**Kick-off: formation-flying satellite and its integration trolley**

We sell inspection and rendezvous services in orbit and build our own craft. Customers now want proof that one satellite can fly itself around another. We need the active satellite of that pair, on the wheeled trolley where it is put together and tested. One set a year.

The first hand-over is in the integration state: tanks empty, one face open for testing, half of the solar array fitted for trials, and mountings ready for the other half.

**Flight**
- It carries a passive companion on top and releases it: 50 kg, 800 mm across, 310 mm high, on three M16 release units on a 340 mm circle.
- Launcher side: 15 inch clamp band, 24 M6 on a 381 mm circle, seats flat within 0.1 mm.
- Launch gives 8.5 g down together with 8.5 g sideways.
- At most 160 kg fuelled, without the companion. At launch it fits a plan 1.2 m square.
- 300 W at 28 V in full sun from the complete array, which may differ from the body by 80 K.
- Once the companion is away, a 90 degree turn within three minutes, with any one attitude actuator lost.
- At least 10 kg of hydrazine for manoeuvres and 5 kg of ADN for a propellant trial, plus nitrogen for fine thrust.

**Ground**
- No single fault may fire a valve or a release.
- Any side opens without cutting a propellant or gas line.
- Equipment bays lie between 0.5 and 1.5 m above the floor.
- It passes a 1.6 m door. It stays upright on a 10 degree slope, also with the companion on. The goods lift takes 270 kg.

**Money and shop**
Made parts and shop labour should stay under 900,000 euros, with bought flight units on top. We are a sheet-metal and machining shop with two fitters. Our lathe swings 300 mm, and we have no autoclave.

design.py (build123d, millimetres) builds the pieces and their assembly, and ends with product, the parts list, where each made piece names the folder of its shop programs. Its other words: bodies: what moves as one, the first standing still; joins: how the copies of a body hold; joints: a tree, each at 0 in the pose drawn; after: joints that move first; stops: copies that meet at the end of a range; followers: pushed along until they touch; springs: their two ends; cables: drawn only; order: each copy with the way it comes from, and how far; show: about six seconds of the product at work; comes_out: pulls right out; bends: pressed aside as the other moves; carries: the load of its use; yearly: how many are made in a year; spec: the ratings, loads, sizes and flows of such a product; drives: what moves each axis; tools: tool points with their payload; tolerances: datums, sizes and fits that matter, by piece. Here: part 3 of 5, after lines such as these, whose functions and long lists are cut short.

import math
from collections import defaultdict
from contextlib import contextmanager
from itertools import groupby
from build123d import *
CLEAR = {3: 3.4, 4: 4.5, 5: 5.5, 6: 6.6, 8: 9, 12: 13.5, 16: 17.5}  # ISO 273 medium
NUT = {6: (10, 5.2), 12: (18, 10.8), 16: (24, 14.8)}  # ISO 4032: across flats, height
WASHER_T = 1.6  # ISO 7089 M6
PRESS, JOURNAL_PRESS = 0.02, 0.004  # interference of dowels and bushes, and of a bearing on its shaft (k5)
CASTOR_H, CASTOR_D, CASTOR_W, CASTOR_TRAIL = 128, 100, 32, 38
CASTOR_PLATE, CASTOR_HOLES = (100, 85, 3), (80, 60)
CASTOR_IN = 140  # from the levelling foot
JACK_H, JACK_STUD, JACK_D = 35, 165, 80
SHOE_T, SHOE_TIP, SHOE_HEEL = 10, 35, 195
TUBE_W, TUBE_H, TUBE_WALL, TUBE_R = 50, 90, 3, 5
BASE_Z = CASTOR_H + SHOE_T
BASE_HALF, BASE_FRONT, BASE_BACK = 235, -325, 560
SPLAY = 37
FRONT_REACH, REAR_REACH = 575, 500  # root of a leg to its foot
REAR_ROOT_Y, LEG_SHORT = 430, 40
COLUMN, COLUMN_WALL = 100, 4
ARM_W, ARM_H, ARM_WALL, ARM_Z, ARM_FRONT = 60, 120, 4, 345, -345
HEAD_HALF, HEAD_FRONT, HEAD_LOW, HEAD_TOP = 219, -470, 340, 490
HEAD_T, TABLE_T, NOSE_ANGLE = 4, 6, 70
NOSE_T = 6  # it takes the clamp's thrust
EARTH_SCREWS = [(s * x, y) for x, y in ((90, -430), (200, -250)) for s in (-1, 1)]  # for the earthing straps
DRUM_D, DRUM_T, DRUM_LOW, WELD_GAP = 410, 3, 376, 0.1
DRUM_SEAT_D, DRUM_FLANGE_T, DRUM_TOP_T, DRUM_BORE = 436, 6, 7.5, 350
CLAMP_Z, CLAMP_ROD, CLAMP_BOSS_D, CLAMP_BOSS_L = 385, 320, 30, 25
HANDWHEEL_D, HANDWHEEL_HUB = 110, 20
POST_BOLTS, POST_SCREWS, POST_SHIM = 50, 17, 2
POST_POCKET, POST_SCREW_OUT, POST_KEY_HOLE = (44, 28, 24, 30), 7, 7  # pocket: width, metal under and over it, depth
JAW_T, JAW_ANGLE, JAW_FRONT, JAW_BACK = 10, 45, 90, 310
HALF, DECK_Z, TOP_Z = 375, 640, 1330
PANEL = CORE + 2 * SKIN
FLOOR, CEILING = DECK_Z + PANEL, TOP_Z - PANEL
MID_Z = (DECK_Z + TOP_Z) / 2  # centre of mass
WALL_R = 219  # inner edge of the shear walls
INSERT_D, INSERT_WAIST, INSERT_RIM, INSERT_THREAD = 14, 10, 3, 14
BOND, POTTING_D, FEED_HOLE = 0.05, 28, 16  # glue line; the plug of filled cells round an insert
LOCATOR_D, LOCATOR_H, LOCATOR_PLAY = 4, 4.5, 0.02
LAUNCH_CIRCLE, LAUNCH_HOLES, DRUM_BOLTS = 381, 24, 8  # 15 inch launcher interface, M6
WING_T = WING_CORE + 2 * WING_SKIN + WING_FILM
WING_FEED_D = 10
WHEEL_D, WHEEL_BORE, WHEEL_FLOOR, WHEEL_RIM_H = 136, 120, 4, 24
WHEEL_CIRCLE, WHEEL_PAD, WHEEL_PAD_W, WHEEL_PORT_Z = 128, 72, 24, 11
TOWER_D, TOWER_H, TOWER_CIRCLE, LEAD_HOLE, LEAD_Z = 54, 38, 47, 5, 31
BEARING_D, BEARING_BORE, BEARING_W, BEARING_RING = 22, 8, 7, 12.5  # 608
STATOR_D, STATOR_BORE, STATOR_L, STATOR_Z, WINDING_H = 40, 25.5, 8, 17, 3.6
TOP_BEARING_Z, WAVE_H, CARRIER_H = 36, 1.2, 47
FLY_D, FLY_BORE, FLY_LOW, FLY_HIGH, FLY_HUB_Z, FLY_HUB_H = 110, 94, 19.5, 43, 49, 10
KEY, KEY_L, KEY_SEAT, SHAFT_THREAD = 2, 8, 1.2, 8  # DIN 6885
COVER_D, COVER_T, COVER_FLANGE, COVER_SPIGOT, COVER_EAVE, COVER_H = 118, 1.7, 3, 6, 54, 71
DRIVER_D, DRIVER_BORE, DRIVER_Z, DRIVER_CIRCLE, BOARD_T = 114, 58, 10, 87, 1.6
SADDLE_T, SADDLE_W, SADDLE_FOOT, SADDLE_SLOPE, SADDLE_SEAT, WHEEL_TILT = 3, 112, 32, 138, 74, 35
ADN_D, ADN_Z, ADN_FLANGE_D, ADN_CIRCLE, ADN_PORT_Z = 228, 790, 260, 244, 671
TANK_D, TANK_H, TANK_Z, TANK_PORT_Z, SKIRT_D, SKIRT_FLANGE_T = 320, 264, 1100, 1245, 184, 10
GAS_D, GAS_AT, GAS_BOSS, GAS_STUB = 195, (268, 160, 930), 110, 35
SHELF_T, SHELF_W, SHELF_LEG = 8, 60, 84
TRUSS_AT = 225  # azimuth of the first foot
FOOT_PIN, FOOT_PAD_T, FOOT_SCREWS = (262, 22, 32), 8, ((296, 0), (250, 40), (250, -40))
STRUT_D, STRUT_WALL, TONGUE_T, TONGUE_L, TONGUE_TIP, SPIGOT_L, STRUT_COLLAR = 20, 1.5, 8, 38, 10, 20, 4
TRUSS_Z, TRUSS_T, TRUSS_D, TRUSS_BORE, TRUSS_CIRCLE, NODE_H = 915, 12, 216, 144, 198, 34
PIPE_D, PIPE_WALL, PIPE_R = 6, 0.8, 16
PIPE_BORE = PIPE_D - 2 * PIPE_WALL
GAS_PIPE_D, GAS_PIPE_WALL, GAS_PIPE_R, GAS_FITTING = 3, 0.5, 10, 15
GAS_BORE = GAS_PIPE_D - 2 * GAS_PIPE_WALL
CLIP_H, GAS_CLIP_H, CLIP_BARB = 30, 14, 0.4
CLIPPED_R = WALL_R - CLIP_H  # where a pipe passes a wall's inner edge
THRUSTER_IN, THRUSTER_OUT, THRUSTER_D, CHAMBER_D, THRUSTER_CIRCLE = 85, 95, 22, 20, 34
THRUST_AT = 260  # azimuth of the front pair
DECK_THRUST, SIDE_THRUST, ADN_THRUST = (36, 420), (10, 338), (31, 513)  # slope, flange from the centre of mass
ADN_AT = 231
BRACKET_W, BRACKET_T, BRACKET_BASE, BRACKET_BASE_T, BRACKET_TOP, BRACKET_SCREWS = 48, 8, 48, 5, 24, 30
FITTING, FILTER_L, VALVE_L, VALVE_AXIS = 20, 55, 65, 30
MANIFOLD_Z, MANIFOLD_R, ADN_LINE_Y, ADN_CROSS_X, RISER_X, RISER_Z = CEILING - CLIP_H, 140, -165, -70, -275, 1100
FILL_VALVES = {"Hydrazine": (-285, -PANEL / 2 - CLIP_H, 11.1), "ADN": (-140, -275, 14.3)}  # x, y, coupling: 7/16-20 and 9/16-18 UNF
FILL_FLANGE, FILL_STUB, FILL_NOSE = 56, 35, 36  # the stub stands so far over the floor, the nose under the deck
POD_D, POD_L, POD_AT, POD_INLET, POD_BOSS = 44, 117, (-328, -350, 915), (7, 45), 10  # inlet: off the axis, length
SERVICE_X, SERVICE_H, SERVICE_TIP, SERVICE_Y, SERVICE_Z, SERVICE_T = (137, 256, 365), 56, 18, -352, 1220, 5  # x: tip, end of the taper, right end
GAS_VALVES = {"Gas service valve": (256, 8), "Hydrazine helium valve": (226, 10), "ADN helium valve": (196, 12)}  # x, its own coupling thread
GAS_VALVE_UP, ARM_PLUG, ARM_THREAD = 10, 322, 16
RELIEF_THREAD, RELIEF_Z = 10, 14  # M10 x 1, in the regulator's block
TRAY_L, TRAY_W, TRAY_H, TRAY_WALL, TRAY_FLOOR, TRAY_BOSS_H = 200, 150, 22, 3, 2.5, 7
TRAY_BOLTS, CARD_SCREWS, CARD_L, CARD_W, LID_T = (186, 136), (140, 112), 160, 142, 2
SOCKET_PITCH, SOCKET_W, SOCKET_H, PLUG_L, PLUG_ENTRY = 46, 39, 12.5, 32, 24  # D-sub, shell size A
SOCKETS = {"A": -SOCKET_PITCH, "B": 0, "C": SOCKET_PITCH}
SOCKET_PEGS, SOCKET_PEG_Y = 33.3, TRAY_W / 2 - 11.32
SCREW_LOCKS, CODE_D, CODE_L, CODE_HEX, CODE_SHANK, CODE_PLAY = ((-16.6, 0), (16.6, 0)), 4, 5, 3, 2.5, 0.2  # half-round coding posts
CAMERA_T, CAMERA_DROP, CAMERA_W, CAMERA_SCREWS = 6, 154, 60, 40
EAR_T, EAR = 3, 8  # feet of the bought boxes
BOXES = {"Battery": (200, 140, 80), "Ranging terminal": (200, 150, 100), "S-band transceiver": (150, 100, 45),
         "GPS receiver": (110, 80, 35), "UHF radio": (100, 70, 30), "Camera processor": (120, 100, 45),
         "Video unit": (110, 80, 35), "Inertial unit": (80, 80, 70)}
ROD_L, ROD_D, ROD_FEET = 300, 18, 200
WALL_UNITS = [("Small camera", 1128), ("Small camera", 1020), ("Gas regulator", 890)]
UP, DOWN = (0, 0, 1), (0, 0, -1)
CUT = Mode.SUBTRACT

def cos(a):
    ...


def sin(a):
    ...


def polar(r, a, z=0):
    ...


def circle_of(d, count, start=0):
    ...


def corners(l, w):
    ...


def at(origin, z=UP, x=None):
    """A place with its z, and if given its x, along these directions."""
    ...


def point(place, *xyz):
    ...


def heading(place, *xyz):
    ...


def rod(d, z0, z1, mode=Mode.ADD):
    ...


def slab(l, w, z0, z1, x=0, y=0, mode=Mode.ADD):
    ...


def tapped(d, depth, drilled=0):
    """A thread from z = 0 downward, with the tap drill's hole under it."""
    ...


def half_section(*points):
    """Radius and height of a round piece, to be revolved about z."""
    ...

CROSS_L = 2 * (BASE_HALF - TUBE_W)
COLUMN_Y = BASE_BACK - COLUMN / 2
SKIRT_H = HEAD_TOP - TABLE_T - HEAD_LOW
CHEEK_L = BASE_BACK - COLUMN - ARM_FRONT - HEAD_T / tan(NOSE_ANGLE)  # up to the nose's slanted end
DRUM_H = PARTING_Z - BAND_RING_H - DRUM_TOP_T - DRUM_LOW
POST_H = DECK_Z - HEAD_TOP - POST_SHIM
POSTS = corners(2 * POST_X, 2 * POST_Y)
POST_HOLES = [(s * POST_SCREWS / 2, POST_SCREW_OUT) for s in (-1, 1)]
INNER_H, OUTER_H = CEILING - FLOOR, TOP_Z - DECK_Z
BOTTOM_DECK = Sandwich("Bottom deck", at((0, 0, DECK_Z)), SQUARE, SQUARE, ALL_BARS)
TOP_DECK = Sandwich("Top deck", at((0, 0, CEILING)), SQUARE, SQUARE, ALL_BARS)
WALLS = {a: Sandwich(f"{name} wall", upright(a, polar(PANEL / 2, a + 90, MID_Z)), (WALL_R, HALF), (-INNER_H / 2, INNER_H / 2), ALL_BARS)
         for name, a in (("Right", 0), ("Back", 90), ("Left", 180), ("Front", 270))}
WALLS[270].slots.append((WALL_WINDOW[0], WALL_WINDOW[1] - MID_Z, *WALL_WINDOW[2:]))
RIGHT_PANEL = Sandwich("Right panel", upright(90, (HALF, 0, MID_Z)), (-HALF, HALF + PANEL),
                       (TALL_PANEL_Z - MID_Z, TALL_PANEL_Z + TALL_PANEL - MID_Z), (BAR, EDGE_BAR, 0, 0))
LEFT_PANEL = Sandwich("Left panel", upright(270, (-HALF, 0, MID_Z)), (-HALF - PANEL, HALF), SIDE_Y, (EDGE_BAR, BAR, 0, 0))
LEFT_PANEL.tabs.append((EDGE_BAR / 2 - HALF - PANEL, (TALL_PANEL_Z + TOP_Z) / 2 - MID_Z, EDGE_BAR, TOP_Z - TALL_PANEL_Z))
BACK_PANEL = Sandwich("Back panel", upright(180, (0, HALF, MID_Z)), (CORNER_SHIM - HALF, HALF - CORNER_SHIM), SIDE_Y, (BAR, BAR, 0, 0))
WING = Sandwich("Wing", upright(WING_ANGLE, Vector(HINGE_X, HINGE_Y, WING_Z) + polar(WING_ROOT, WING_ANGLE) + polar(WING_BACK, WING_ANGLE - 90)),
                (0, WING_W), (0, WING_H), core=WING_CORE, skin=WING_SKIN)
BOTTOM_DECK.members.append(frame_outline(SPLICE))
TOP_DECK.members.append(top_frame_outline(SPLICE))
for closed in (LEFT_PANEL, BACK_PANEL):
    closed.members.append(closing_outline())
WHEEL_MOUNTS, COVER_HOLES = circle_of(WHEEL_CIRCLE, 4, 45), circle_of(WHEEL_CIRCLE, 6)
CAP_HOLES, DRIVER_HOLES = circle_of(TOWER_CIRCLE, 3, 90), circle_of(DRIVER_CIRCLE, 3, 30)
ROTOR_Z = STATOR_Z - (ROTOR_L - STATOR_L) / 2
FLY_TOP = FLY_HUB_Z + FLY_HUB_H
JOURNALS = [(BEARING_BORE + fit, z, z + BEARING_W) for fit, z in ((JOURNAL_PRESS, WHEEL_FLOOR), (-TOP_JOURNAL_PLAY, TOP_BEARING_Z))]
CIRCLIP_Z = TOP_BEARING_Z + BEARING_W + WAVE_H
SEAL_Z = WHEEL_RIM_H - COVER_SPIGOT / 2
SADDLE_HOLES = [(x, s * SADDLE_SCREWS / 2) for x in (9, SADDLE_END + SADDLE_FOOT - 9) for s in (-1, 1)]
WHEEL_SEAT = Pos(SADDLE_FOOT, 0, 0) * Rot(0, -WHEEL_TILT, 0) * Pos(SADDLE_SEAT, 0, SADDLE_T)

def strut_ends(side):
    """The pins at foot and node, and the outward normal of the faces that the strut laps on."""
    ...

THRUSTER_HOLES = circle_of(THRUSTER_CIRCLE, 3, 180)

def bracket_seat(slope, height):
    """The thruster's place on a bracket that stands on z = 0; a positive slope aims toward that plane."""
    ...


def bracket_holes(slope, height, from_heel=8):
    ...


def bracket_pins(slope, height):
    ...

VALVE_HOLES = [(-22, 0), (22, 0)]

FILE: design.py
def make_liquid_service_valve(liquid):
    """Its flange is screwed under the deck and takes the spanner's torque; z points out, and the weld stub passes through the deck."""
    with BuildPart() as valve:
        with BuildSketch():
            SlotOverall(FILL_FLANGE, 22)
            with Locations(*flange_holes(FILL_FLANGE)):
                Circle(CLEAR[4] / 2, mode=CUT)
        extrude(amount=EAR_T)
        with BuildSketch():
            RegularPolygon(8.5, 6, major_radius=False)
        extrude(amount=18)
        rod(FILL_VALVES[liquid][2], 18, FILL_NOSE)
        rod(12, -PANEL, 0)
        rod(PIPE_D, -PANEL - FILL_STUB, 0)
        rod(PIPE_BORE, -PANEL - FILL_STUB, 0, CUT)
    return valve.part


def make_gas_service_valve(name):
    with BuildPart() as valve:
        rod(10, -12, 0)
        with BuildSketch():
            RegularPolygon(8.5, 6, major_radius=False)
        extrude(amount=6)
        rod(GAS_VALVES[name][1], 6, 14)
        rod(GAS_PIPE_D, -GAS_STUB, 0)
        rod(GAS_BORE, -GAS_STUB, 0, CUT)
    return valve.part


def make_line_heater():
    """The end block of a heater wire, with its sensor; the pipe runs along x."""
    with BuildPart() as block:
        slab(30, 10, 1, 9)
        with Locations(at((0, 0, 0), (1, 0, 0))):
            rod(PIPE_D + 2 * BOND, -15, 15, CUT)
    return block.part


def make_arming_plug():
    with BuildPart() as plug:
        revolve(half_section((0, -ARM_THREAD), (ARM_THREAD / 2, -ARM_THREAD), (ARM_THREAD / 2, 0), (11, 0), (11, 14), (8, 18), (0, 18)), Axis.Z)
    return plug.part


def ear_holes(l, w):
    return corners(l + EAR, w - 2 * EAR)


def footed(l, w, holes):
    with BuildSketch() as foot:
        RectangleRounded(l, w, 4)
        with Locations(*holes):
            Circle(CLEAR[4] / 2, mode=CUT)
    return foot.sketch


WALL_UNIT_HOLES = {"Gas regulator": [(-45, 0), (45, 0)], "Small camera": [(-45, -25), (45, 25)]}


REGULATOR_IN, REGULATOR_OUT, REGULATOR_STUB = 4, 26, 105
RELIEF_SEAT = at((REGULATOR_OUT, -18, RELIEF_Z), (0, -1, 0))


def make_gas_regulator():
    """Filter, latch valve, regulator and pressure sensor on one block."""
    with BuildPart() as unit:
        extrude(footed(104, 40, WALL_UNIT_HOLES["Gas regulator"]), amount=EAR_T)
        slab(74, 36, 0, 26)
        for x, d, h in ((-22, 28, 80), (REGULATOR_IN, 18, 58), (REGULATOR_OUT, 20, 70)):
            with Locations((x, 0)):
                rod(d, 0, h)
        with Locations((REGULATOR_IN, 0), (REGULATOR_OUT, 0)):
            rod(GAS_PIPE_D, 0, REGULATOR_STUB)
            rod(GAS_BORE, 26, REGULATOR_STUB, CUT)
        with Locations((REGULATOR_OUT, 0)):  # the outlet's gallery, with a port for the relief valve
            rod(4, RELIEF_Z - 2, 26, CUT)
        with Locations(RELIEF_SEAT):
            tapped(RELIEF_THREAD, 11)
            rod(4, -18, 0, CUT)
    return unit.part


def make_relief_valve():
    """It passes four times what a regulator that fails open lets through; its two vents are opposed, and give no thrust."""
    with BuildPart() as valve:
        rod(RELIEF_THREAD, -9, 0)
        chamfer(valve.edges().group_by(Axis.Z)[0], 0.6)
        with BuildSketch():
            RegularPolygon(7, 6, major_radius=False)
        extrude(amount=7)
        rod(13, 7, 32)
        rod(3, -9, 10, CUT)
        with Locations(at((0, 0, 14), (1, 0, 0))):
            rod(3, -7, 7, CUT)
    return valve.part


# Pipes, in the body's frame: corners of the centre line
# The valve trains lie on a wall and the floor

OUTLET_L, TANK_PORT_AT, ADN_PORT_AT = 100, 150, 210  # the outlets reach out to where a weld head has room
ADN_CROSS_Z, ADN_RISER_TOP, WALL_PIPE_R = 930, 1160, WALL_R + 9  # the last: where a pipe runs on a wall's face
RIGHT_THRUST_AT = 360 - (THRUST_AT + 90)  # both side thrusters lean away from the wings' plane
CENTRE = Vector(0, 0, MID_Z)
RISER_Y = PANEL / 2 + VALVE_AXIS
ADN_LINE_Z = FLOOR + VALVE_AXIS
TRAIN_L = FITTING + FILTER_L + VALVE_L  # from the cross's middle to the valve's outlet
ADN_TEE = Vector(ADN_CROSS_X + TRAIN_L + FITTING, ADN_LINE_Y, ADN_LINE_Z)
FRONT_CROSS, BACK_CROSS = (polar(s * MANIFOLD_R, THRUST_AT, MANIFOLD_Z) for s in (1, -1))
HYDRAZINE_FILL, ADN_FILL = (Vector(x, y, FLOOR + FILL_STUB) for x, y, _ in FILL_VALVES.values())


def on_line(azimuth, slope, distance):
    """A point on a thrust line."""
    return CENTRE + polar(distance * cos(slope), azimuth, distance * sin(slope))


DECK_INLET, SIDE_INLET, ADN_INLET = (t[1] - THRUSTER_IN for t in (DECK_THRUST, SIDE_THRUST, ADN_THRUST))
PIPES = {
    "Hydrazine tank pipe": [polar(OUTLET_L, TANK_PORT_AT, TANK_PORT_Z), polar(140, TANK_PORT_AT, TANK_PORT_Z), (-WALL_PIPE_R, RISER_Y, TANK_PORT_Z),
                            (-WALL_PIPE_R, RISER_Y, RISER_Z + 50), (-235, 85, RISER_Z - 60), (RISER_X, RISER_Y, RISER_Z - 60), (RISER_X, RISER_Y, RISER_Z - FITTING)],
    "Hydrazine feed pipe": [(RISER_X, RISER_Y, RISER_Z + TRAIN_L), (RISER_X, RISER_Y, MANIFOLD_Z), polar(-120, THRUST_AT + 90, MANIFOLD_Z) + polar(-30, THRUST_AT),
                            polar(-70, THRUST_AT + 90, MANIFOLD_Z), polar(-FITTING, THRUST_AT + 90, MANIFOLD_Z)],
    "Manifold tube": [polar(FITTING, THRUST_AT, MANIFOLD_Z), polar(MANIFOLD_R - FITTING, THRUST_AT, MANIFOLD_Z)],
    "Upper thruster pipe": [polar(MANIFOLD_R + FITTING, THRUST_AT, MANIFOLD_Z), polar(195, THRUST_AT, MANIFOLD_Z),
                            on_line(THRUST_AT, DECK_THRUST[0], 195 / cos(DECK_THRUST[0])), on_line(THRUST_AT, DECK_THRUST[0], DECK_INLET)],
    "Lower thruster pipe": [FRONT_CROSS + polar(FITTING, THRUST_AT + 90), FRONT_CROSS + polar(60, THRUST_AT + 90), (0, -CLIPPED_R, MANIFOLD_Z - 70), (0, -CLIPPED_R, 900),
                            on_line(THRUST_AT, -DECK_THRUST[0], 240), on_line(THRUST_AT, -DECK_THRUST[0], DECK_INLET)],
    "Side thruster pipe": [FRONT_CROSS - polar(FITTING, THRUST_AT + 90), FRONT_CROSS - polar(80, THRUST_AT + 90), (-CLIPPED_R, 0, MANIFOLD_Z), (-CLIPPED_R, 0, MID_Z + 55),
                           on_line(THRUST_AT - 90, 0, -CLIPPED_R / cos(THRUST_AT - 90)), on_line(THRUST_AT - 90, 0, SIDE_INLET)],
    "Right thruster pipe": [BACK_CROSS + polar(FITTING, THRUST_AT + 90), BACK_CROSS + polar(80, THRUST_AT + 90), (WALL_PIPE_R, RISER_Y, MANIFOLD_Z),
                            (WALL_PIPE_R, RISER_Y, MID_Z + 75), on_line(RIGHT_THRUST_AT, 0, 208), on_line(RIGHT_THRUST_AT, 0, SIDE_INLET)],
    "Hydrazine fill pipe": [(RISER_X + FITTING, RISER_Y, RISER_Z), (-206, RISER_Y, RISER_Z), (-206, HYDRAZINE_FILL.Y, RISER_Z),
                            (HYDRAZINE_FILL.X, HYDRAZINE_FILL.Y, RISER_Z), HYDRAZINE_FILL],
    "ADN tank pipe": [polar(OUTLET_L, ADN_PORT_AT, ADN_PORT_Z), polar(140, ADN_PORT_AT, ADN_PORT_Z), (-126, ADN_LINE_Y, ADN_LINE_Z), (ADN_CROSS_X - FITTING, ADN_LINE_Y, ADN_LINE_Z)],
    "ADN fill pipe": [(ADN_CROSS_X, ADN_LINE_Y - FITTING, ADN_LINE_Z), (ADN_CROSS_X, -220, ADN_LINE_Z), (-105, -245, 735), (ADN_FILL.X, ADN_FILL.Y, 735), ADN_FILL],
    "ADN lower pipe": [ADN_TEE + (0, 0, FITTING), ADN_TEE + (0, 0, 58), (-45, ADN_LINE_Y, ADN_LINE_Z + 58), (-120, -240, 790),
                       on_line(ADN_AT, -ADN_THRUST[0], 375), on_line(ADN_AT, -ADN_THRUST[0], ADN_INLET)],
    "ADN upper pipe": [ADN_TEE + (FITTING, 0, 0), ADN_TEE + (55, 0, 0), ADN_TEE + (55, 0, 55), (WALL_PIPE_R, -RISER_Y, ADN_CROSS_Z - 80),
                       (WALL_PIPE_R, -RISER_Y, ADN_CROSS_Z), (CLIPPED_R, 0, ADN_CROSS_Z + 60),
                       (CLIPPED_R, 0, ADN_RISER_TOP), on_line(ADN_AT - 180, ADN_THRUST[0], 340), on_line(ADN_AT - 180, ADN_THRUST[0], ADN_INLET)],
}

# Gas lines. Three rise on the right wall and run forward under the ceiling to their fill valves.
GAS_RISER_Y, GAS_CLIPPED_R = -PANEL / 2 - GAS_CLIP_H, WALL_R - GAS_CLIP_H
GAS_RISER_OFF, GAS_DROP_Y = 74, -275
ADN_HELIUM_L, TANK_HELIUM_Z, TANK_HELIUM_AT, TANK_HELIUM_RUN = 150, 946, 330, 895
ADN_HELIUM = polar(ADN_HELIUM_L, 345, ADN_Z + ADN_D / 2 + 4)
ADN_STUB, TANK_STUB_Z = at((0, 0, ADN_HELIUM.Z), (ADN_HELIUM.X, ADN_HELIUM.Y, 0)), TANK_Z - TANK_H / 2 - 2
NITROGEN, NITROGEN_TEE = Vector(GAS_AT) - (0, 0, GAS_BOSS + GAS_STUB), Vector(GAS_CLIPPED_R, GAS_RISER_Y, 810)
REGULATOR = at((-PANEL / 2, -(WALL_R + HALF) / 2, dict(WALL_UNITS)["Gas regulator"]), (-1, 0, 0), (0, -1, 0))
POD_TEE, POD_LINE_Z = point(REGULATOR, REGULATOR_OUT, 0, REGULATOR_STUB + GAS_FITTING), 1010
SHELF_PIPE = (GAS_AT[1] + 15, GAS_AT[2] + GAS_BOSS + SHELF_T + GAS_CLIP_H)  # y and z, over the nitrogen tank's upper shelf
FRONT_POD = Vector(POD_AT) + (0, POD_INLET[1], 0) + (POD_INLET[0], 0, 0)
BACK_POD = 2 * CENTRE - FRONT_POD


def to_gas_valve(name, z):
    x, high, port = GAS_VALVES[name][0], CEILING - GAS_CLIP_H, SERVICE_Z + GAS_VALVE_UP
    return [(x + GAS_RISER_OFF, GAS_RISER_Y, z), (x + GAS_RISER_OFF, GAS_RISER_Y, high), (x, GAS_DROP_Y, high), (x, GAS_DROP_Y, port), (x, SERVICE_Y + GAS_STUB, port)]


GAS_PIPES = {
    "Hydrazine helium pipe": [(0, 0, TANK_HELIUM_Z), (0, 0, TANK_HELIUM_Z - 24), polar(50, TANK_HELIUM_AT, TANK_HELIUM_Z - 24), polar(66, TANK_HELIUM_AT, TANK_HELIUM_RUN),
                              polar(140, TANK_HELIUM_AT, TANK_HELIUM_RUN), (230, GAS_RISER_Y, TANK_HELIUM_RUN), *to_gas_valve("Hydrazine helium valve", TANK_HELIUM_RUN)],
    "ADN helium pipe": [ADN_HELIUM, polar(175, 345, ADN_HELIUM.Z), (225, GAS_RISER_Y, ADN_HELIUM.Z), *to_gas_valve("ADN helium valve", ADN_HELIUM.Z)],
    "Nitrogen tank pipe": [NITROGEN, NITROGEN - (0, 0, 25), (GAS_CLIPPED_R, 110, NITROGEN.Z - 25), (GAS_CLIPPED_R, 50, NITROGEN_TEE.Z), NITROGEN_TEE + (0, GAS_FITTING, 0)],
    "Nitrogen fill pipe": [NITROGEN_TEE + (GAS_FITTING, 0, 0), *to_gas_valve("Gas service valve", NITROGEN_TEE.Z)],
    "Regulator pipe": [NITROGEN_TEE - (0, GAS_FITTING, 0), (GAS_CLIPPED_R, -62, NITROGEN_TEE.Z), (30, -GAS_CLIPPED_R, NITROGEN_TEE.Z), (-55, -GAS_CLIPPED_R, NITROGEN_TEE.Z),
                       (-140, -270, 865), point(REGULATOR, REGULATOR_IN, 0, REGULATOR_STUB + 25), point(REGULATOR, REGULATOR_IN, 0, REGULATOR_STUB)],
    "Front pod pipe": [POD_TEE - (GAS_FITTING, 0, 0), POD_TEE - (60, 0, 0), (-285, FRONT_POD.Y + 25, FRONT_POD.Z), FRONT_POD + (0, 25, 0), FRONT_POD],
    "Back pod pipe": [POD_TEE + (0, 0, GAS_FITTING), POD_TEE + (0, 0, 45), (GAS_RISER_Y, -305, 955), (GAS_RISER_Y, -WALL_R + 10, 955),
                      polar(TANK_D / 2 + 15, 225, 985), (-GAS_CLIPPED_R, -15, POD_LINE_Z), (-GAS_CLIPPED_R, 15, POD_LINE_Z),
                      (-15, GAS_CLIPPED_R, POD_LINE_Z), (15, GAS_CLIPPED_R, POD_LINE_Z),
                      (230, *SHELF_PIPE), (295, *SHELF_PIPE), BACK_POD - (0, 45, 0), BACK_POD],
}
TUBES = {**{name: (path, PIPE_D, PIPE_WALL, PIPE_R) for name, path in PIPES.items()},
         **{name: (path, GAS_PIPE_D, GAS_PIPE_WALL, GAS_PIPE_R) for name, path in GAS_PIPES.items()}}


def pipe(name):
    path, d, wall, radius = TUBES[name]
    points = [Vector(p) for p in path]
    with BuildPart() as tube:
        with BuildLine() as line:
            FilletPolyline(*points, radius=radius) if len(points) > 2 else Line(*points)
        with BuildSketch(Plane(origin=points[0], z_dir=points[1] - points[0])):
            Circle(d / 2)
            Circle(d / 2 - wall, mode=CUT)
        sweep(path=line.wire())
    return tube.part


def make_pipe_clip(d, high):
    """The pipe runs along x and snaps in from +y."""
    with BuildPart() as clip:
        slab(16, 16, 0, 3)
        slab(8, d, 0, high - d / 2)
        with Locations(at((0, 0, high), (1, 0, 0))):
            rod(d + 3, -4, 4)
            rod(d, -4, 4, CUT)
        slab(8, d + 2, high - d / 2 + CLIP_BARB, high + d / 2 - CLIP_BARB, y=d / 2 + 1, mode=CUT)
    return clip.part


def make_right_thruster_pipe():
    return pipe("Right thruster pipe")


def make_hydrazine_fill_pipe():
    return pipe("Hydrazine fill pipe")


def make_adn_fill_pipe():
    return pipe("ADN fill pipe")


def make_hydrazine_helium_pipe():
    return pipe("Hydrazine helium pipe")


def make_adn_helium_pipe():
    return pipe("ADN helium pipe")


def make_nitrogen_tank_pipe():
    return pipe("Nitrogen tank pipe")


def make_nitrogen_fill_pipe():
    return pipe("Nitrogen fill pipe")


def make_regulator_pipe():
    return pipe("Regulator pipe")


def make_front_pod_pipe():
    return pipe("Front pod pipe")


def make_back_pod_pipe():
    return pipe("Back pod pipe")


def make_hydrazine_tank_pipe():
    return pipe("Hydrazine tank pipe")


def make_hydrazine_feed_pipe():
    return pipe("Hydrazine feed pipe")


def make_manifold_tube():
    return pipe("Manifold tube")


def make_upper_thruster_pipe():
    return pipe("Upper thruster pipe")


def make_lower_thruster_pipe():
    return pipe("Lower thruster pipe")


def make_side_thruster_pipe():
    return pipe("Side thruster pipe")


def make_adn_tank_pipe():
    return pipe("ADN tank pipe")


def make_adn_lower_pipe():
    return pipe("ADN lower pipe")


def make_adn_upper_pipe():
    return pipe("ADN upper pipe")


# Avionics: milled trays in stacks, each with one card and three sockets toward +y

CARD_TOP = TRAY_BOSS_H + BOARD_T

def make_avionics_tray():
    with BuildPart() as tray:
        with BuildSketch():
            RectangleRounded(TRAY_L, TRAY_W, 7)
        extrude(amount=TRAY_H)
        with BuildSketch(Plane.XY.offset(TRAY_FLOOR)) as room:
            Rectangle(TRAY_L - 2 * TRAY_WALL, TRAY_W - 2 * TRAY_WALL)
            with Locations(*corners(*TRAY_BOLTS)):
                Rectangle(14, 14, mode=CUT)
            fillet(room.vertices(), 5.2)
        extrude(amount=TRAY_H, mode=CUT)
        with Locations(*corners(*CARD_SCREWS)):
            rod(8, TRAY_FLOOR, TRAY_BOSS_H)
            rod(3, 0, TRAY_BOSS_H, CUT)
        with Locations(*corners(*TRAY_BOLTS)):
            rod(CLEAR[5], 0, TRAY_H, CUT)
        for x in SOCKETS.values():
            slab(SOCKET_W + 1, 4 * TRAY_WALL, CARD_TOP - 0.5, TRAY_H, x, TRAY_W / 2, CUT)
    return tray.part


def make_avionics_lid():
    with BuildPart() as lid:
        with BuildSketch():
            RectangleRounded(TRAY_L, TRAY_W, 7)
            with Locations(*corners(*TRAY_BOLTS)):
                Circle(CLEAR[5] / 2, mode=CUT)
        extrude(amount=LID_T)
    return lid.part


def card():
    with BuildPart() as board:
        with BuildSketch():
            Rectangle(CARD_L, CARD_W)
            with Locations(*corners(*CARD_SCREWS), *[(x + peg, SOCKET_PEG_Y) for x in SOCKETS.values() for peg in (-SOCKET_PEGS / 2, SOCKET_PEGS / 2)]):
                Circle(1.6, mode=CUT)
        extrude(amount=BOARD_T)
    return board.part


def make_power_board():
    return card()


def make_computer_board():
    return card()


def make_valve_driver_board():
    return card()


def d_shell(grip=0):
    with BuildSketch() as shell:
        Trapezoid(25 - grip, 8 - grip, 80)
        fillet(shell.vertices(), 2)
    return shell.sketch


def code_hexagon():
    with BuildSketch() as seats:
        with Locations(*SCREW_LOCKS):
            RegularPolygon((CODE_HEX - PRESS) / 2, 6, major_radius=False)
    return seats.sketch


def make_coding_post():
    """Its hexagon sets it one of six ways. A plug goes home only where both its posts pass the socket's: 36 codes."""
    with BuildPart() as post:
        rod(CODE_D, 0, CODE_L)
        slab(CODE_D, CODE_D, 0, CODE_L, y=(CODE_PLAY - CODE_D) / 2, mode=CUT)
        with BuildSketch():
            RegularPolygon(CODE_HEX / 2, 6, major_radius=False)
        extrude(amount=-CODE_SHANK)
    return post.part


def make_d_sub_socket():
    """It mates along z; its pins bend down toward -y."""
    with BuildPart() as socket:
        slab(SOCKET_W, SOCKET_H, -16, 0)
        extrude(d_shell(), amount=6)
        extrude(code_hexagon(), amount=-CODE_SHANK, mode=CUT)
    return socket.part


def make_d_sub_plug():
    w, entry = SOCKET_W / 2, PLUG_ENTRY / 2
    with BuildPart() as plug:
        with BuildSketch(Plane.XZ):
            Polygon((-w, 0), (w, 0), (w, 9), (w - 6, 9), (w - 6, 16), (entry, PLUG_L), (-entry, PLUG_L), (6 - w, 16), (6 - w, 9), (-w, 9), align=None)
        extrude(amount=SOCKET_H / 2, both=True)
        with Locations(*SCREW_LOCKS):
            rod(4.5, 9, 14)
            rod(CODE_D + CODE_PLAY, 0, CODE_L + CODE_PLAY, CUT)
        extrude(Pos(Z=CODE_L + CODE_PLAY) * code_hexagon(), amount=CODE_SHANK, mode=CUT)
        extrude(d_shell(2 * PRESS), amount=6, mode=CUT)
    return plug.part


def socket_places(name):
    """The two units that serve camera heads have a second socket."""
    along = (-SOCKET_PITCH / 2, SOCKET_PITCH / 2) if name in ("Camera processor", "Video unit") else (0,)
    return [at((x, BOXES[name][1] / 2, 16), (0, 1, 0), (-1, 0, 0)) for x in along]


def make_box(name):
    """A bought unit in its milled case."""
    l, w, h = BOXES[name]
    with BuildPart() as unit:
        extrude(footed(l + 3 * EAR, w, ear_holes(l + 4, w)), amount=EAR_T)
        with BuildSketch():
            RectangleRounded(l, w, 4)
        extrude(amount=h)
        with BuildSketch(Plane.XY.offset(h)):  # pockets between the lid's ribs
            with GridLocations((l - 6) / 3, (w - 6) / 2, 3, 2):
                RectangleRounded((l - 6) / 3 - 5, (w - 6) / 2 - 5, 4)
        extrude(amount=-1.5, mode=CUT)
        for socket in socket_places(name):
            extrude(socket * d_shell(), amount=6)
            extrude(socket * code_hexagon(), amount=-CODE_SHANK, mode=CUT)
        if name in RADIOS:
            with Locations(at((l / 2 - 12, w / 2, 16), (0, 1, 0))):
                rod(8, 0, 14)  # SMA, mated
    return unit.part


RADIOS = ("Ranging terminal", "S-band transceiver", "GPS receiver", "UHF radio")


def make_battery():
    """Eight cells in series, seven in parallel, standing between two plates."""
    l, w, h = BOXES["Battery"]
    with BuildPart() as battery:
        extrude(footed(l + 3 * EAR, w, ear_holes(l + 4, w)), amount=EAR_T)
        slab(l, w, 0, 6)
        slab(l, w, h - 6, h)
        slab(l, 3, 0, h, y=w / 2 - 1.5)
        with Locations((0, -2)), GridLocations(24, 19, 8, 7):
            rod(18.3, 6, h - 6)
        socket, = socket_places("Battery")
        extrude(socket * d_shell(), amount=6)
        extrude(socket * code_hexagon(), amount=-CODE_SHANK, mode=CUT)
    return battery.part


ROD_HOLES = corners(ROD_FEET, 34)


def make_torque_rod():
    with BuildPart() as unit:
        with Locations(at((0, 0, 16), (1, 0, 0))):
            rod(ROD_D, -ROD_L / 2, ROD_L / 2)
        for side in (-1, 1):  # saddles
            slab(14, 24, 0, 28, side * ROD_FEET / 2)
            slab(14, 44, 0, EAR_T, side * ROD_FEET / 2)
        with Locations(*ROD_HOLES):
            rod(CLEAR[4], 0, EAR_T, CUT)
    return unit.part


def make_baffled_camera():
    """Looks along z from its back face."""
    with BuildPart() as camera:
        slab(52, 52, 0, 45)
        fillet(camera.edges().filter_by(Axis.Z), 5)
        rod(14, -10, 0)
        revolve(half_section((0, 45), (22, 45), (22, 62), (42, 120), (42, 140), (40, 140), (40, 121), (34, 121), (34, 119), (39, 119), (29, 91),
                             (23, 91), (23, 89), (28, 89), (16, 58), (0, 58)), Axis.Z)
        with Locations(*[at((x, y, 0), DOWN) for x, y in corners(CAMERA_SCREWS, CAMERA_SCREWS)[::3]]):
            tapped(4, 11)
    return camera.part


LENS, LENS_D, LENS_L = at((35, 0, 52), (1, 0, 0), (0, 0, 1)), 40, 24


def make_small_camera():
    """Looks along x."""
    with BuildPart() as camera:
        extrude(footed(104, 64, WALL_UNIT_HOLES["Small camera"]), amount=EAR_T)
        slab(70, 56, 0, 80)
        with Locations(LENS):
            rod(LENS_D, 0, LENS_L)
            rod(LENS_D - 10, LENS_L - 4, LENS_L, CUT)
    return camera.part


def round_unit(flange, *profile):
    """An outside unit on two screws, with its lead through the panel."""
    with BuildPart() as unit:
        revolve(half_section((0, -PANEL - 4), (5, -PANEL - 4), (5, 0), (flange / 2, 0), (flange / 2, EAR_T), *profile, (0, profile[-1][1])), Axis.Z)
        with Locations(*flange_holes(flange)):
            rod(CLEAR[4], 0, EAR_T, CUT)
    return unit.part


def flange_holes(flange):
    return circle_of(flange - 12, 2)


FLANGES = {"S-band antenna": 110, "Ranging antenna": 90, "GPS antenna": 80, "UHF antenna": 48, "Sun sensor": 62, "Magnetometer": 56,
           "Umbilical socket": 56}


def make_s_band_antenna():
    return round_unit(FLANGES["S-band antenna"], (40, EAR_T), (40, 14), (25, 14), (25, 30), (12, 62))


def make_ranging_antenna():
    return round_unit(FLANGES["Ranging antenna"], (32, EAR_T), (32, 12), (22, 14), (22, 36), (16, 42))


def make_gps_antenna():
    return round_unit(FLANGES["GPS antenna"], (28, EAR_T), (28, 10), (20, 16))


def make_uhf_antenna():
    return round_unit(FLANGES["UHF antenna"], (10, EAR_T), (10, 30), (5, 36), (4, 80))


def make_sun_sensor():
    return round_unit(FLANGES["Sun sensor"], (19, EAR_T), (19, 24), (12, 34), (12, 46), (6, 52))


def make_magnetometer():
    return round_unit(FLANGES["Magnetometer"], (16, EAR_T), (16, 26), (14, 28))


def make_umbilical_socket():
    return round_unit(FLANGES["Umbilical socket"], (16, EAR_T), (16, 8), (14, 8), (14, 22))


def feed_through(hole, length):
    with BuildPart() as bush:
        rod(hole - 2 * BOND, -length, 0)
        rod(hole + 4, 0, 1.5)
        rod(hole - 2, -length, 1.5, CUT)
        fillet(bush.edges().filter_by(GeomType.CIRCLE).group_by(Axis.Z)[-1], 0.6)
    return bush.part


def make_cable_bush():
    return feed_through(FEED_HOLE, PANEL)


def make_wing_bush():
    return feed_through(WING_FEED_D, WING_T)


TIE_BASE, TIE_BORES, TIE_FILL = (19, 3), {"Tie base": 20, "Long tie base": 28}, 0.7  # a bundle fills its tie no further
TIE_H = TIE_BASE[1] + TIE_BORES["Tie base"] / 2


def make_tie_base(name):
    """A bonded base with its tie drawn round a bundle that runs along x."""
    (d, high), bore = TIE_BASE, TIE_BORES[name]
    with BuildPart() as base:
        rod(d, 0, high)
        with Locations(at((0, 0, high + bore / 2), (1, 0, 0))):
            rod(bore + 2, -2, 2)
            rod(bore, -2, 2, CUT)
    return base.part


RING_TIE_R, RING_TIE_Z, RING_TIE_D = 124, 8, 28


def make_harness_saddle():
    """Bonded on the tank's flange; x is the tank's radius, and its tie is drawn round the harness ring."""
    with BuildPart() as saddle:
        slab(18, 12, 0, 3, TRUSS_D / 2 - 5)
        with Locations(at((RING_TIE_R, 0, RING_TIE_Z), (0, 1, 0))):
            rod(RING_TIE_D + 2, -2, 2)
            rod(RING_TIE_D, -6, 6, CUT)
    return saddle.part


# Antistatic bags, held by their elastic necks until flight

NECK_STRETCH, BAG_FILM = 0.2, 1.2


def bag(neck, neck_l, *rows):
    """A crumpled sack along z on a round neck. Rows: z, middle x and y, half width, half depth."""
    def outline(row, k, inset):
        z, x, y, a, b = row
        return Wire.make_polygon([(x + (a - inset) * cos(t), y + (b - inset) * sin(t), z) for t in (45 * i + 17 * (k % 2) for i in range(8))])
    inner = [(rows[0][0] + 1, *rows[0][1:]), *rows[1:-1], (rows[-1][0] - 1, *rows[-1][1:])]
    with BuildPart() as sack:
        add(Solid.make_loft([outline(row, k, 0) for k, row in enumerate(rows)], ruled=True))
        add(Solid.make_loft([outline(row, k, BAG_FILM) for k, row in enumerate(inner)], ruled=True), mode=CUT)
        if neck:
            rod(neck + 2, rows[0][0] - neck_l, rows[0][0] + 0.5)
            rod(neck - NECK_STRETCH, rows[0][0] - neck_l, rows[0][0] + 1.5, CUT)
    return sack.part


def make_pod_bag():
    return bag(POD_D, 10, (0, 0, 0, 34, 32), (20, 35, 0, 100, 56), (55, 52, 0, 120, 70), (90, 48, -6, 88, 48), (110, 40, -8, 30, 18))


def make_wheel_bag():
    return bag(COVER_D, 10, (0, 0, 0, 68, 68), (30, 8, 0, 78, 72), (70, 30, 0, 72, 62), (105, 55, 0, 42, 40), (120, 65, 0, 14, 14))


def make_tall_wheel_bag():
    return bag(COVER_D, 10, (0, 0, 0, 68, 68), (30, 8, 0, 78, 72), (75, 43, 0, 88, 66), (125, 96, 0, 74, 58), (180, 158, 0, 54, 46),
               (215, 190, 0, 36, 32), (232, 205, 0, 12, 12))


def make_camera_bag():
    return bag(LENS_D, 8, (0, 0, 0, 27, 27), (14, 22, 0, 58, 44), (42, 30, 0, 72, 50), (68, 24, 4, 46, 32), (80, 16, 4, 14, 10))


def make_antenna_bag():
    return bag(50, 8, (0, 0, 0, 32, 32), (12, -5, 0, 62, 46), (35, -3, 0, 42, 34), (58, 4, 0, 12, 12))


def make_thruster_bag():
    """Its tail hangs down: z is up, from where the thruster enters."""
    with BuildPart() as sack:
        add(bag(0, 0, (-270, 0, -45, 5, 5), (-225, 5, -45, 26, 20), (-130, 0, -48, 22, 18), (-85, 0, -48, 28, 22), (-55, -5, -55, 72, 44),
                (-10, -15, -42, 80, 46), (25, 0, -36, 40, 30), (42, 0, -36, 12, 10)))
        with Locations(at((0, 0, 0), on_line(ADN_AT, -ADN_THRUST[0], 1) - CENTRE)):
            rod(CHAMBER_D + 2, -18, 6)
            rod(CHAMBER_D - NECK_STRETCH, -20, 14, CUT)
    return sack.part


# Where the pieces go, how they are joined, and in what order

PANELS = [BOTTOM_DECK, TOP_DECK, *WALLS.values(), LEFT_PANEL, RIGHT_PANEL, BACK_PANEL, WING]
PLACES, BODIES, JOINS = defaultdict(list), defaultdict(list, frame=[]), []
ORDER = [{"group": panel.name, "steps": panel.steps} for panel in PANELS]
BENCH, MOVING = [ORDER], []  # the list of steps being written, and the body that takes the copies
PORTS = {}  # where each lead leaves its unit, along z
FRONT, BACK, LEFT, RIGHT = (0, -1, 0), (0, 1, 0), (-1, 0, 0), (1, 0, 0)
HERE, HALF_TURN, FLIP = Location(), Rot(0, 0, 180), Rot(180, 0, 0)


def numbers(v):
    return [round(c, 4) for c in Vector(v)]


def normal(place):
    return heading(place, *UP)


def put(name, place):
    PLACES[name].append(place)
    copy = f"{name}-{len(PLACES[name])}"
    if MOVING and MOVING[-1] != "frame":
        BODIES[MOVING[-1]].append(copy)
    return copy


def step(copies, way=None, travel=60):
    """way: where it comes from, or a list of straight moves from its place outward."""
    words = {"path": [numbers(move) for move in way]} if isinstance(way, list) else {"from": numbers(way), "travel": travel} if way else {}
    BENCH[-1].append({"put": copies, **words})
    return copies


def join(how, first, *others):
    JOINS.extend([first, other, how] for other in others)


def fit(name, place, way=None, travel=60, **joined):
    """One copy in a step of its own; weld=[...], glue=[...] name what it is joined to."""
    copy = step([put(name, place)], way, travel)[0]
    for how, others in joined.items():
        join(how, copy, *others)
    return copy


@contextmanager
def bench(steps):
    BENCH.append(steps)
    yield
    BENCH.pop()


@contextmanager
def aside(name, way=None, travel=60):
    """What is built on the bench, then fitted as one."""
    steps = []
    with bench(steps):
        yield
    ORDER.append({"group": name, "steps": steps})
    step(["@" + name], way, travel)


@contextmanager
def moving(body):
    MOVING.append(body)
    yield
    MOVING.pop()


def screw(d, length):
    return f"Screw M{d}x{length}, thread lock"


def screws(d, length, place, holes, z=0, travel=0):
    """Their heads bear at z."""
    step([put(screw(d, length), place * Pos(x, y, z)) for x, y in holes], normal(place), travel or length + 5)


def pot(panel, name, hole, seat):
    """The cells round an insert are filled with epoxy, out to POTTING_D."""
    panel.pierce(seat.position, hole, INSERT_D + 2 * BOND)
    panel.potted.append((name, seat * Pos(Z=-panel.skin)))


def pot_threads(panel, place, holes, d):
    for x, y in holes:
        pot(panel, "Wing insert" if panel is WING else f"Insert M{d}", CLEAR[d], place * Pos(x, y))


def fasten(panel, place, holes, d, grip, travel=0):
    """Screws a foot that stands on the panel into potted inserts."""
    pot_threads(panel, place, holes, d)
    screws(d, 55 if grip > PANEL else {4: 12, 5: 16, 6: 20}[d], place, holes, grip, travel)


def locate(panel, place, pins):
    for x, y in pins:
        pot(panel, "Locating insert", LOCATOR_D + 0.5, place * Pos(x, y))


def through(panel, place, holes):
    """Screws the panel to what lies behind it, through potted sleeves."""
    for x, y in holes:
        pot(panel, "Panel sleeve", CLEAR[5], place * Pos(x, y))
    screws(5, 35, place, holes)


def through_metal(panel, place, holes, d=5, length=35, grip=0):
    """Screws that pass through, or end in, a bar or frame of the panel."""
    for x, y in holes:
        panel.pierce(point(place, x, y, 0), CLEAR[d])
    screws(d, length, place, holes, grip)


def mount(name, panel, place, holes, d=4, grip=EAR_T, travel=30):
    copy = fit(name, place, normal(place), travel)
    fasten(panel, place, holes, d, grip)
    return copy


def bush(panel, place, within=None):
    """Guards a cable from the skins' edges and the honeycomb."""
    panel.pierce(place.position, FEED_HOLE)
    fit("Cable bush", place, normal(place), 25, glue=[within or f"{panel.name} core-1"])


def edge_bars(panel):
    if panel in (BOTTOM_DECK, TOP_DECK):
        return [*(("Deck bar", Rot(0, 0, a) * Pos(0, -HALF)) for a in (0, 90, 180, 270)), ("Deck frame" if panel is BOTTOM_DECK else "Top deck frame", HERE)]
    start, end = Pos(panel.x[0], 0) * Rot(0, 0, -90), Pos(panel.x[1], 0) * Rot(0, 0, 90)
    if panel in WALLS.values():
        middle = Pos((WALL_R + HALF) / 2, 0)
        return [("Wall bar", end), ("Inner wall bar", start), *(("Wall end bar", middle * turn * Pos(0, -INNER_H / 2)) for turn in (HERE, HALF_TURN))]
    closing = [("Closing bar", turn * Pos(0, -OUTER_H / 2)) for turn in (HERE, HALF_TURN)]
    return {LEFT_PANEL: [("Left panel bar", end), ("Left corner bar", start), *closing],
            RIGHT_PANEL: [("Right panel bar", Pos(0, sum(RIGHT_PANEL.y) / 2) * start), ("Right corner bar", end)],
            BACK_PANEL: [("Back panel bar", start), ("Back panel bar", end), *closing]}.get(panel, [])


def laminate(panel):
    """Skins, core and bars are bonded with epoxy film, and the inserts are potted, in one cure."""
    names = ["Wing back skin", "Wing front skin"] if panel is WING else [f"{panel.name} skin"] * 2
    inside, way = panel.place * Pos(Z=panel.skin), normal(panel.place)
    with bench(panel.steps):
        first = fit(names[0], panel.place)
        filling = [fit(f"{panel.name} core", inside, way, 30), *(fit(name, inside * place, way, 30) for name, place in edge_bars(panel))]
        inserts = step([put(name, place) for name, place in panel.potted], way, 30)
        second = fit(names[1], inside * Pos(Z=panel.core), way, 30, glue=filling)
        join("glue", first, *filling)
        join("glue", filling[0], *inserts)
        if panel is WING:
            fit("Wing film", inside * Pos(Z=panel.core + panel.skin), way, 30, glue=[second])


def plug(port, place, socket):
    """No two connectors have their coding posts set alike."""
    code, way = divmod(len(PLACES["D-sub plug"]), 6), normal(place)
    posts = [place * Pos(x, y) * Rot(0, 0, 60 * k) for (x, y), k in zip(SCREW_LOCKS, code)]
    join("press", socket, *step([put("Coding post", post) for post in posts], way, 10))
    with aside(f"Plug for {port}", way, 15):
        copy = fit("D-sub plug", place, press=[socket])
        join("press", copy, *step([put("Coding post", post * Pos(Z=CODE_L + CODE_PLAY) * FLIP) for post in posts], -way, 10))
    PORTS[port] = place * Pos(Z=PLUG_L)


# Trolley: a MIG-welded frame

def place_trolley():
    z, rail_x = BASE_Z + TUBE_H / 2, BASE_HALF - TUBE_W / 2
    along_y, cap = Rot(0, 0, 90), at((0, 0, 0), RIGHT, BACK)
    rails = [fit("Base rail", Pos(-rail_x, BASE_FRONT, z) * along_y)]
    bars = [fit(name, Pos(-CROSS_L / 2, y, z), RIGHT, weld=rails)
            for name, y in (("Front crossbar", BASE_FRONT + TUBE_W / 2), ("Rear crossbar", COLUMN_Y))]
    rails.append(fit("Base rail", Pos(rail_x, BASE_FRONT, z) * along_y, RIGHT, weld=bars))
    feet, front_legs = [], []
    for side, rail in zip((-1, 1), rails):
        fit("Leg cap", Pos(side * rail_x, BASE_BACK, z) * along_y * cap, BACK, weld=[rail])
        for name, reach, root, azimuth in (("Front leg", FRONT_REACH, (BASE_HALF - TUBE_W / 2 / cos(SPLAY), BASE_FRONT), SPLAY - 90),
                                           ("Rear leg", REAR_REACH, (BASE_HALF, REAR_ROOT_Y), SPLAY)):
            place = Pos(side * root[0], root[1], z) * Rot(0, 0, 90 + side * (azimuth - 90))
            outward = heading(place, *RIGHT)
            tube = fit(name, place if side > 0 else place * FLIP, outward, weld=[rail])
            fit("Leg cap", place * Pos(reach - LEG_SHORT, 0) * cap, outward, weld=[tube])
            feet.append(place * Pos(reach, 0, CASTOR_H - z))
            fit("Leg shoe", feet[-1], DOWN, weld=[tube])
            front_legs += [tube] * (name == "Front leg")
    fit("Base gusset", Pos(Z=BASE_Z + TUBE_H), UP, weld=rails + front_legs)
    column = fit("Column", Pos(0, COLUMN_Y, BASE_Z + TUBE_H) * Rot(0, -90, 0), UP, weld=bars[1:])
    z, skirt_z = ARM_Z + ARM_H / 2, HEAD_LOW + SKIRT_H / 2
    beam = fit("Head beam", Pos(-HEAD_HALF, COLUMN_Y, z), UP, weld=[column])
    skirt = []
    for side in (-1, 1):
        place = Pos(side * (HEAD_HALF + ARM_W / 2), ARM_FRONT, z) * along_y
        arm = fit("Head arm", place, (side, 0, 0), weld=[beam])
        fit("Arm cap", place * HALF_TURN * cap, FRONT, weld=[arm])
        fit("Arm cap", place * Pos(BASE_BACK - ARM_FRONT, 0) * cap, BACK, weld=[arm])
        skirt.append(fit("Head cheek", at((side * HEAD_HALF, BASE_BACK - COLUMN - CHEEK_L / 2, skirt_z), (-side, 0, 0), BACK), UP, 160, weld=[arm]))
    fit("Clamp jaw", Pos(Z=CLAMP_Z - JAW_T / 2), UP, 120, weld=skirt)
    table = fit("Head table", Pos(Z=HEAD_TOP - TABLE_T), UP, weld=skirt)
    with aside("Nose", FRONT, 140):
        nose = fit("Head nose", at((0, HEAD_FRONT, skirt_z), BACK, RIGHT), weld=[table, *skirt])
        fit("Clamp boss", at((0, HEAD_FRONT + NOSE_T, CLAMP_Z), BACK), BACK, weld=[nose])
    screws(8, 12, Pos(Z=HEAD_TOP), EARTH_SCREWS)
    for n, foot in enumerate(feet, 1):
        place = foot * Pos(-CASTOR_IN, 0)
        with moving(f"castor fork {n}"):
            fork = put("Castor fork", place)
        with moving(f"castor wheel {n}"):
            wheel = put("Castor wheel", place)
        step([put("Castor plate", place), fork, wheel], DOWN)
        for side in (-1, 1):
            seats = [place * Pos(x, y, -CASTOR_PLATE[2]) * FLIP for x, y in corners(*CASTOR_HOLES) if y * side > 0]
            BENCH[-1].append({"put": [put(screw(8, 12), seat) for seat in seats], "path": [[0, 0, -15], numbers(heading(place, 0, side * 80, 0))]})
        with aside(f"Foot {n}", DOWN, 90):
            fit("Levelling foot", foot * Pos(Z=JACK_H - CASTOR_H))
            fit("Nut M16", foot * FLIP, UP, 100)
        fit("Nut M16", foot * Pos(Z=SHOE_T), UP, 80)


def place_posts():
    """They are screwed up into the deck from outside, and come off the closed spacecraft."""
    for x, y in POSTS:
        outward = math.copysign(1, y)
        post = at((x, y, HEAD_TOP + POST_SHIM), (0, outward, 0), (-outward, 0, 0))
        fit("Post", post, DOWN)
        seats = [post * at((u, POST_H, w), FRONT) for u, w in POST_HOLES]
        for seat in seats:
            pot_threads(BOTTOM_DECK, seat, [(0, 0)], 5)
        BENCH[-1].append({"put": [put(screw(5, 35), seat * Pos(Z=POST_POCKET[2])) for seat in seats], "path": [[0, 0, -40], [0, outward * 40, 0]]})


def place_drum():
    with aside("Drum", DOWN):
        shell = fit("Drum shell", Pos(Z=DRUM_LOW))
        fit("Drum seat", Pos(Z=HEAD_TOP), UP, 100, weld=[shell])
        fit("Drum top", Pos(Z=DRUM_LOW + DRUM_H), UP, weld=[shell])
        fit("Drum flange", Pos(Z=DRUM_LOW - DRUM_FLANGE_T), DOWN, weld=[shell])
    for x, y in circle_of(LAUNCH_CIRCLE, DRUM_BOLTS):
        copy = put(screw(6, 16), at((x, y, DRUM_LOW + DRUM_H), DOWN))
        BENCH[-1].append({"put": [copy], "path": [[0, 0, -20], numbers((-x / 2, -y / 2, 0)), [0, 0, -DRUM_H]]})


def place_drum_clamp():
    """The handwheel is jammed between two nuts; the rod's tip presses the drum into its vee, before the posts are bolted down."""
    end = at((0, -DRUM_D / 2 - CLAMP_ROD, CLAMP_Z), FRONT, RIGHT)
    with moving("drum clamp"), aside("Drum clamp", FRONT, CLAMP_ROD):
        fit("Clamp rod", end)
        for name, z in (("Nut M12", -HANDWHEEL_HUB - NUT[12][1]), ("Handwheel", -HANDWHEEL_HUB), ("Dome nut", 0)):
            fit(name, end * Pos(Z=z - 13), FRONT)


# Reaction wheels

def place_wheel(n, deck, saddle):
    seat = saddle * WHEEL_SEAT
    way, rotor = normal(seat), f"wheel {n}"
    WHEELS.append(seat)

    def on(z):
        return seat * Pos(Z=z)

    def bearing(z, way):
        with moving(rotor):
            inner = put("Bearing inner ring", on(z))
        with moving("frame"):
            outer = put("Bearing outer ring", on(z))
        return step([outer, inner], way, 35)

    with aside(f"Wheel {n}", heading(saddle, *FRONT), 160):
        base = fit("Wheel base", seat)
        motor = [put("Wheel stator", on(STATOR_Z)), put("Wheel windings", on(STATOR_Z)), put("Hall board", on(STATOR_Z + STATOR_L + WINDING_H))]
        join("glue", base, step(motor, way, 30)[0])
        fit("Wheel driver board", on(DRIVER_Z), way, 35)
        screws(3, 6, seat, DRIVER_HOLES, DRIVER_Z + BOARD_T)
        port, purge = seat * at((0, WHEEL_PAD, WHEEL_PORT_Z), BACK), seat * at((0, -WHEEL_D / 2, WHEEL_PORT_Z), FRONT)
        socket = fit("Wheel socket", port, normal(port), 15)
        fit("Purge plug", purge, normal(purge), 10)  # plug and socket are set in vacuum sealant
        # The lower bearing is pressed on the shaft by its inner ring, and slides into the base: no fit is pressed through the balls.
        # Its outer ring is bonded there with epoxy, cured at 60 C under the wave washer's load, and holds the rotor down at launch
        with moving(rotor), aside(f"Wheel shaft {n}", way, 40):
            shaft = fit("Wheel shaft", seat)
            outer, lower = bearing(WHEEL_FLOOR, -way)
            fit("Wheel rotor", on(ROTOR_Z), way, glue=[shaft])
        join("press", shaft, lower)
        join("glue", base, outer)
        carrier = fit("Bearing carrier", seat, way, 35)
        screws(3, 8, seat, CAP_HOLES, TOWER_H + 3)
        bearing(TOP_BEARING_Z, way)
        fit("Wave washer", on(TOP_BEARING_Z + BEARING_W), way, 30)
        fit("Circlip", on(CIRCLIP_Z), way, 30, snap=[carrier])
        with moving(rotor):
            fit("Flywheel spacer", on(TOP_BEARING_Z + BEARING_W), way, 30)
            key = seat * at((BEARING_BORE / 2 - KEY_SEAT, 0, FLY_HUB_Z + KEY_L / 2 + 0.5), RIGHT, UP)
            fit("Flywheel key", key, normal(key), 10)
            fit("Flywheel", seat, way, 50)
            fit("Washer M6", on(FLY_TOP), way, 15)
            fit("Nut M6, thread lock", on(FLY_TOP + WASHER_T), way, 15)
        with aside(f"Wheel cover {n}", way):
            fit("Wheel cover", seat)
            fit("Cover seal", on(SEAL_Z), -way, 10)
        screws(3, 8, seat, COVER_HOLES, WHEEL_RIM_H + COVER_FLANGE)
        fit("Wheel saddle", saddle, -way, 30)
        screws(4, 12, seat * FLIP, WHEEL_MOUNTS, SADDLE_T)
        fit("Wheel plug", port * Pos(Z=4), normal(port), 15, press=[socket])
    fasten(deck, saddle, SADDLE_HOLES, 4, SADDLE_T)
    PORTS[rotor] = port * Pos(Z=32)


# Propulsion: orbital butt welds throughout

def thruster_bracket_place(azimuth, slope, distance):
    """On the floor for a line that falls, under the ceiling for one that rises."""
    return at(polar(distance * cos(slope), azimuth, CEILING if slope > 0 else FLOOR), DOWN if slope > 0 else UP, polar(1, azimuth))


def mount_bracket(name, panel, place, shape):
    locate(panel, place, bracket_pins(*shape))
    mount(name, panel, place, bracket_holes(*shape), 5, BRACKET_BASE_T)
    return place * bracket_seat(*shape)


def place_thruster(name, seat, **joined):
    copy = fit(name, seat, normal(seat), THRUSTER_IN + 10, **joined)
    screws(4, 12, seat, THRUSTER_HOLES, 3)
    across = heading(seat, *BACK)
    side = math.copysign(1, -across.Z if abs(across.Z) > 0.5 else -normal(seat).Z)  # downward, or away from the wall
    PORTS[copy] = seat * at((0, side * THRUSTER_D / 2, -48), (0, side, 0))
    SEATS[copy] = seat
    return copy


def place_valves(name, panel, cross, way, side):
    """Cross with pressure sensor, filter and latch valve in one line; the fill pipe leaves opposite the sensor."""
    valve_place, sensor = cross * Pos(Z=FITTING + FILTER_L), cross * at((side * FITTING, 0, 0), (side, 0, 0))
    with aside(f"{name} valves", way, 80):
        inlet = fit("Weld cross", cross)
        fit("Pressure sensor", sensor, normal(sensor), 20, weld=[inlet])
        strainer = fit("Propellant filter", cross * Pos(Z=FITTING), normal(cross), 20, weld=[inlet])
        valve = fit("Latch valve", valve_place, normal(cross), 20, weld=[strainer])
    fasten(panel, valve_place * at((0, -VALVE_AXIS, VALVE_L / 2), BACK, RIGHT), VALVE_HOLES, 4, EAR_T)
    PORTS[f"{name} pressure"] = sensor * Pos(Z=42)
    PORTS[f"{name} latch"] = valve_place * at((0, 15, VALVE_L / 2), BACK)
    return inlet, valve


def place_truss():
    for k in range(3):
        place = Pos(Z=FLOOR) * Rot(0, 0, TRUSS_AT + 120 * k)
        with aside(f"Truss leg {k + 1}", UP, 300):
            fit("Truss foot", place)
            for side in (-1, 1):
                foot, node, outward = strut_ends(side)
                low, high = place * at(foot, node - foot, outward), place * at(node, foot - node, outward)
                face = at((TONGUE_T / 2, 0, 0), RIGHT)
                with aside(f"Strut {len(NODES) + 1}", UP):
                    tube = fit("Strut tube", low * Pos(Z=TONGUE_L + STRUT_COLLAR))
                    for end in (low, high):
                        fit("Strut end", end, -normal(end), 30, glue=[tube])
                screws(6, 20, low * face, [(0, 0)])
                NODES.append(high * face)
        fasten(BOTTOM_DECK, place, FOOT_SCREWS, 6, FOOT_PAD_T)


def wall_edge(azimuth):
    return f"Inner wall bar-{list(WALLS).index(azimuth) + 1}", tuple(polar(-1, azimuth))


GAS_RISERS = {"Nitrogen fill pipe-1": 1, "Hydrazine helium pipe-1": 6, "ADN helium pipe-1": 3}  # the straight that rises
# By the face that they stand on: the line, its straight, and how far along it each clip is (negative: it opens the other way).
# No span rings under 100 Hz
PIPE_CLIPS = {
    ("Top deck skin-1", DOWN): [("Manifold tube-1", 0, 20, 85), ("Manifold tube-2", 0, 35, 85), ("Hydrazine feed pipe-1", 1, 110), ("Hydrazine feed pipe-1", 3, 20),
                                ("Side thruster pipe-1", 1, 25), ("Right thruster pipe-1", 1, 25), *((line, leg + 1, 60, 215) for line, leg in GAS_RISERS.items())],
    ("Right wall skin-2", FRONT): [("Nitrogen fill pipe-1", 0, 25), ("Nitrogen fill pipe-1", 1, 40, 230, 420), ("Hydrazine helium pipe-1", 5, 26),
                                   ("Hydrazine helium pipe-1", 6, 145, 335), ("ADN helium pipe-1", 2, -10), ("ADN helium pipe-1", 3, 131, 321),
                                   ("ADN upper pipe-1", 3, 20)],
    ("Right wall skin-1", BACK): [("Right thruster pipe-1", 2, -45, -190)],
    ("Left wall skin-1", FRONT): [("Hydrazine fill pipe-1", 3, 100, 260)],
    ("Left wall skin-2", BACK): [("Hydrazine tank pipe-1", 2, 35, 75)],
    ("Front wall skin-2", LEFT): [("Back pod pipe-1", 2, 20, 75)],
    ("Tank shelf-2", UP): [("Back pod pipe-1", 9, 38)],
    wall_edge(0): [("ADN upper pipe-1", 5, 25, 135)],
    wall_edge(90): [("Lower thruster pipe-2", 2, 35, 270), ("Back pod pipe-1", 7, 15)],
    wall_edge(180): [("Side thruster pipe-1", 2, 45, 210), ("Back pod pipe-1", 5, 15)],
    wall_edge(270): [("Lower thruster pipe-1", 2, 35, 270), ("Regulator pipe-1", 2, 30)],
}


def clip_pipes(ceiling):
    """Each clip is slid on from the side, bonded to its face, and staked to the pipe with a drop of the same epoxy."""
    for (host, out), lines in PIPE_CLIPS.items():
        for line, leg, *spots in lines if (out == DOWN) == ceiling else []:
            name, n = line.rsplit("-", 1)
            path, d, *_ = TUBES[name]
            a, b = (point(PLACES[name][int(n) - 1], *Vector(p)) for p in path[leg:leg + 2])
            clip, high, slide = ("Pipe clip", CLIP_H, 22) if d == PIPE_D else ("Gas pipe clip", GAS_CLIP_H, 11)
            for along in spots:
                seat = at(a + (b - a).normalized() * abs(along) - Vector(out) * high, out, (b - a) * along)
                fit(clip, seat, [heading(seat, *FRONT) * slide, *([] if "bar" in host else [Vector(out) * 22])], glue=[host], snap=[line])


def heat_line(liquid, line, place):
    fit("Line heater", place, normal(place), 10, glue=[line])
    PORTS[f"{liquid} line"] = place * Pos(Z=9)
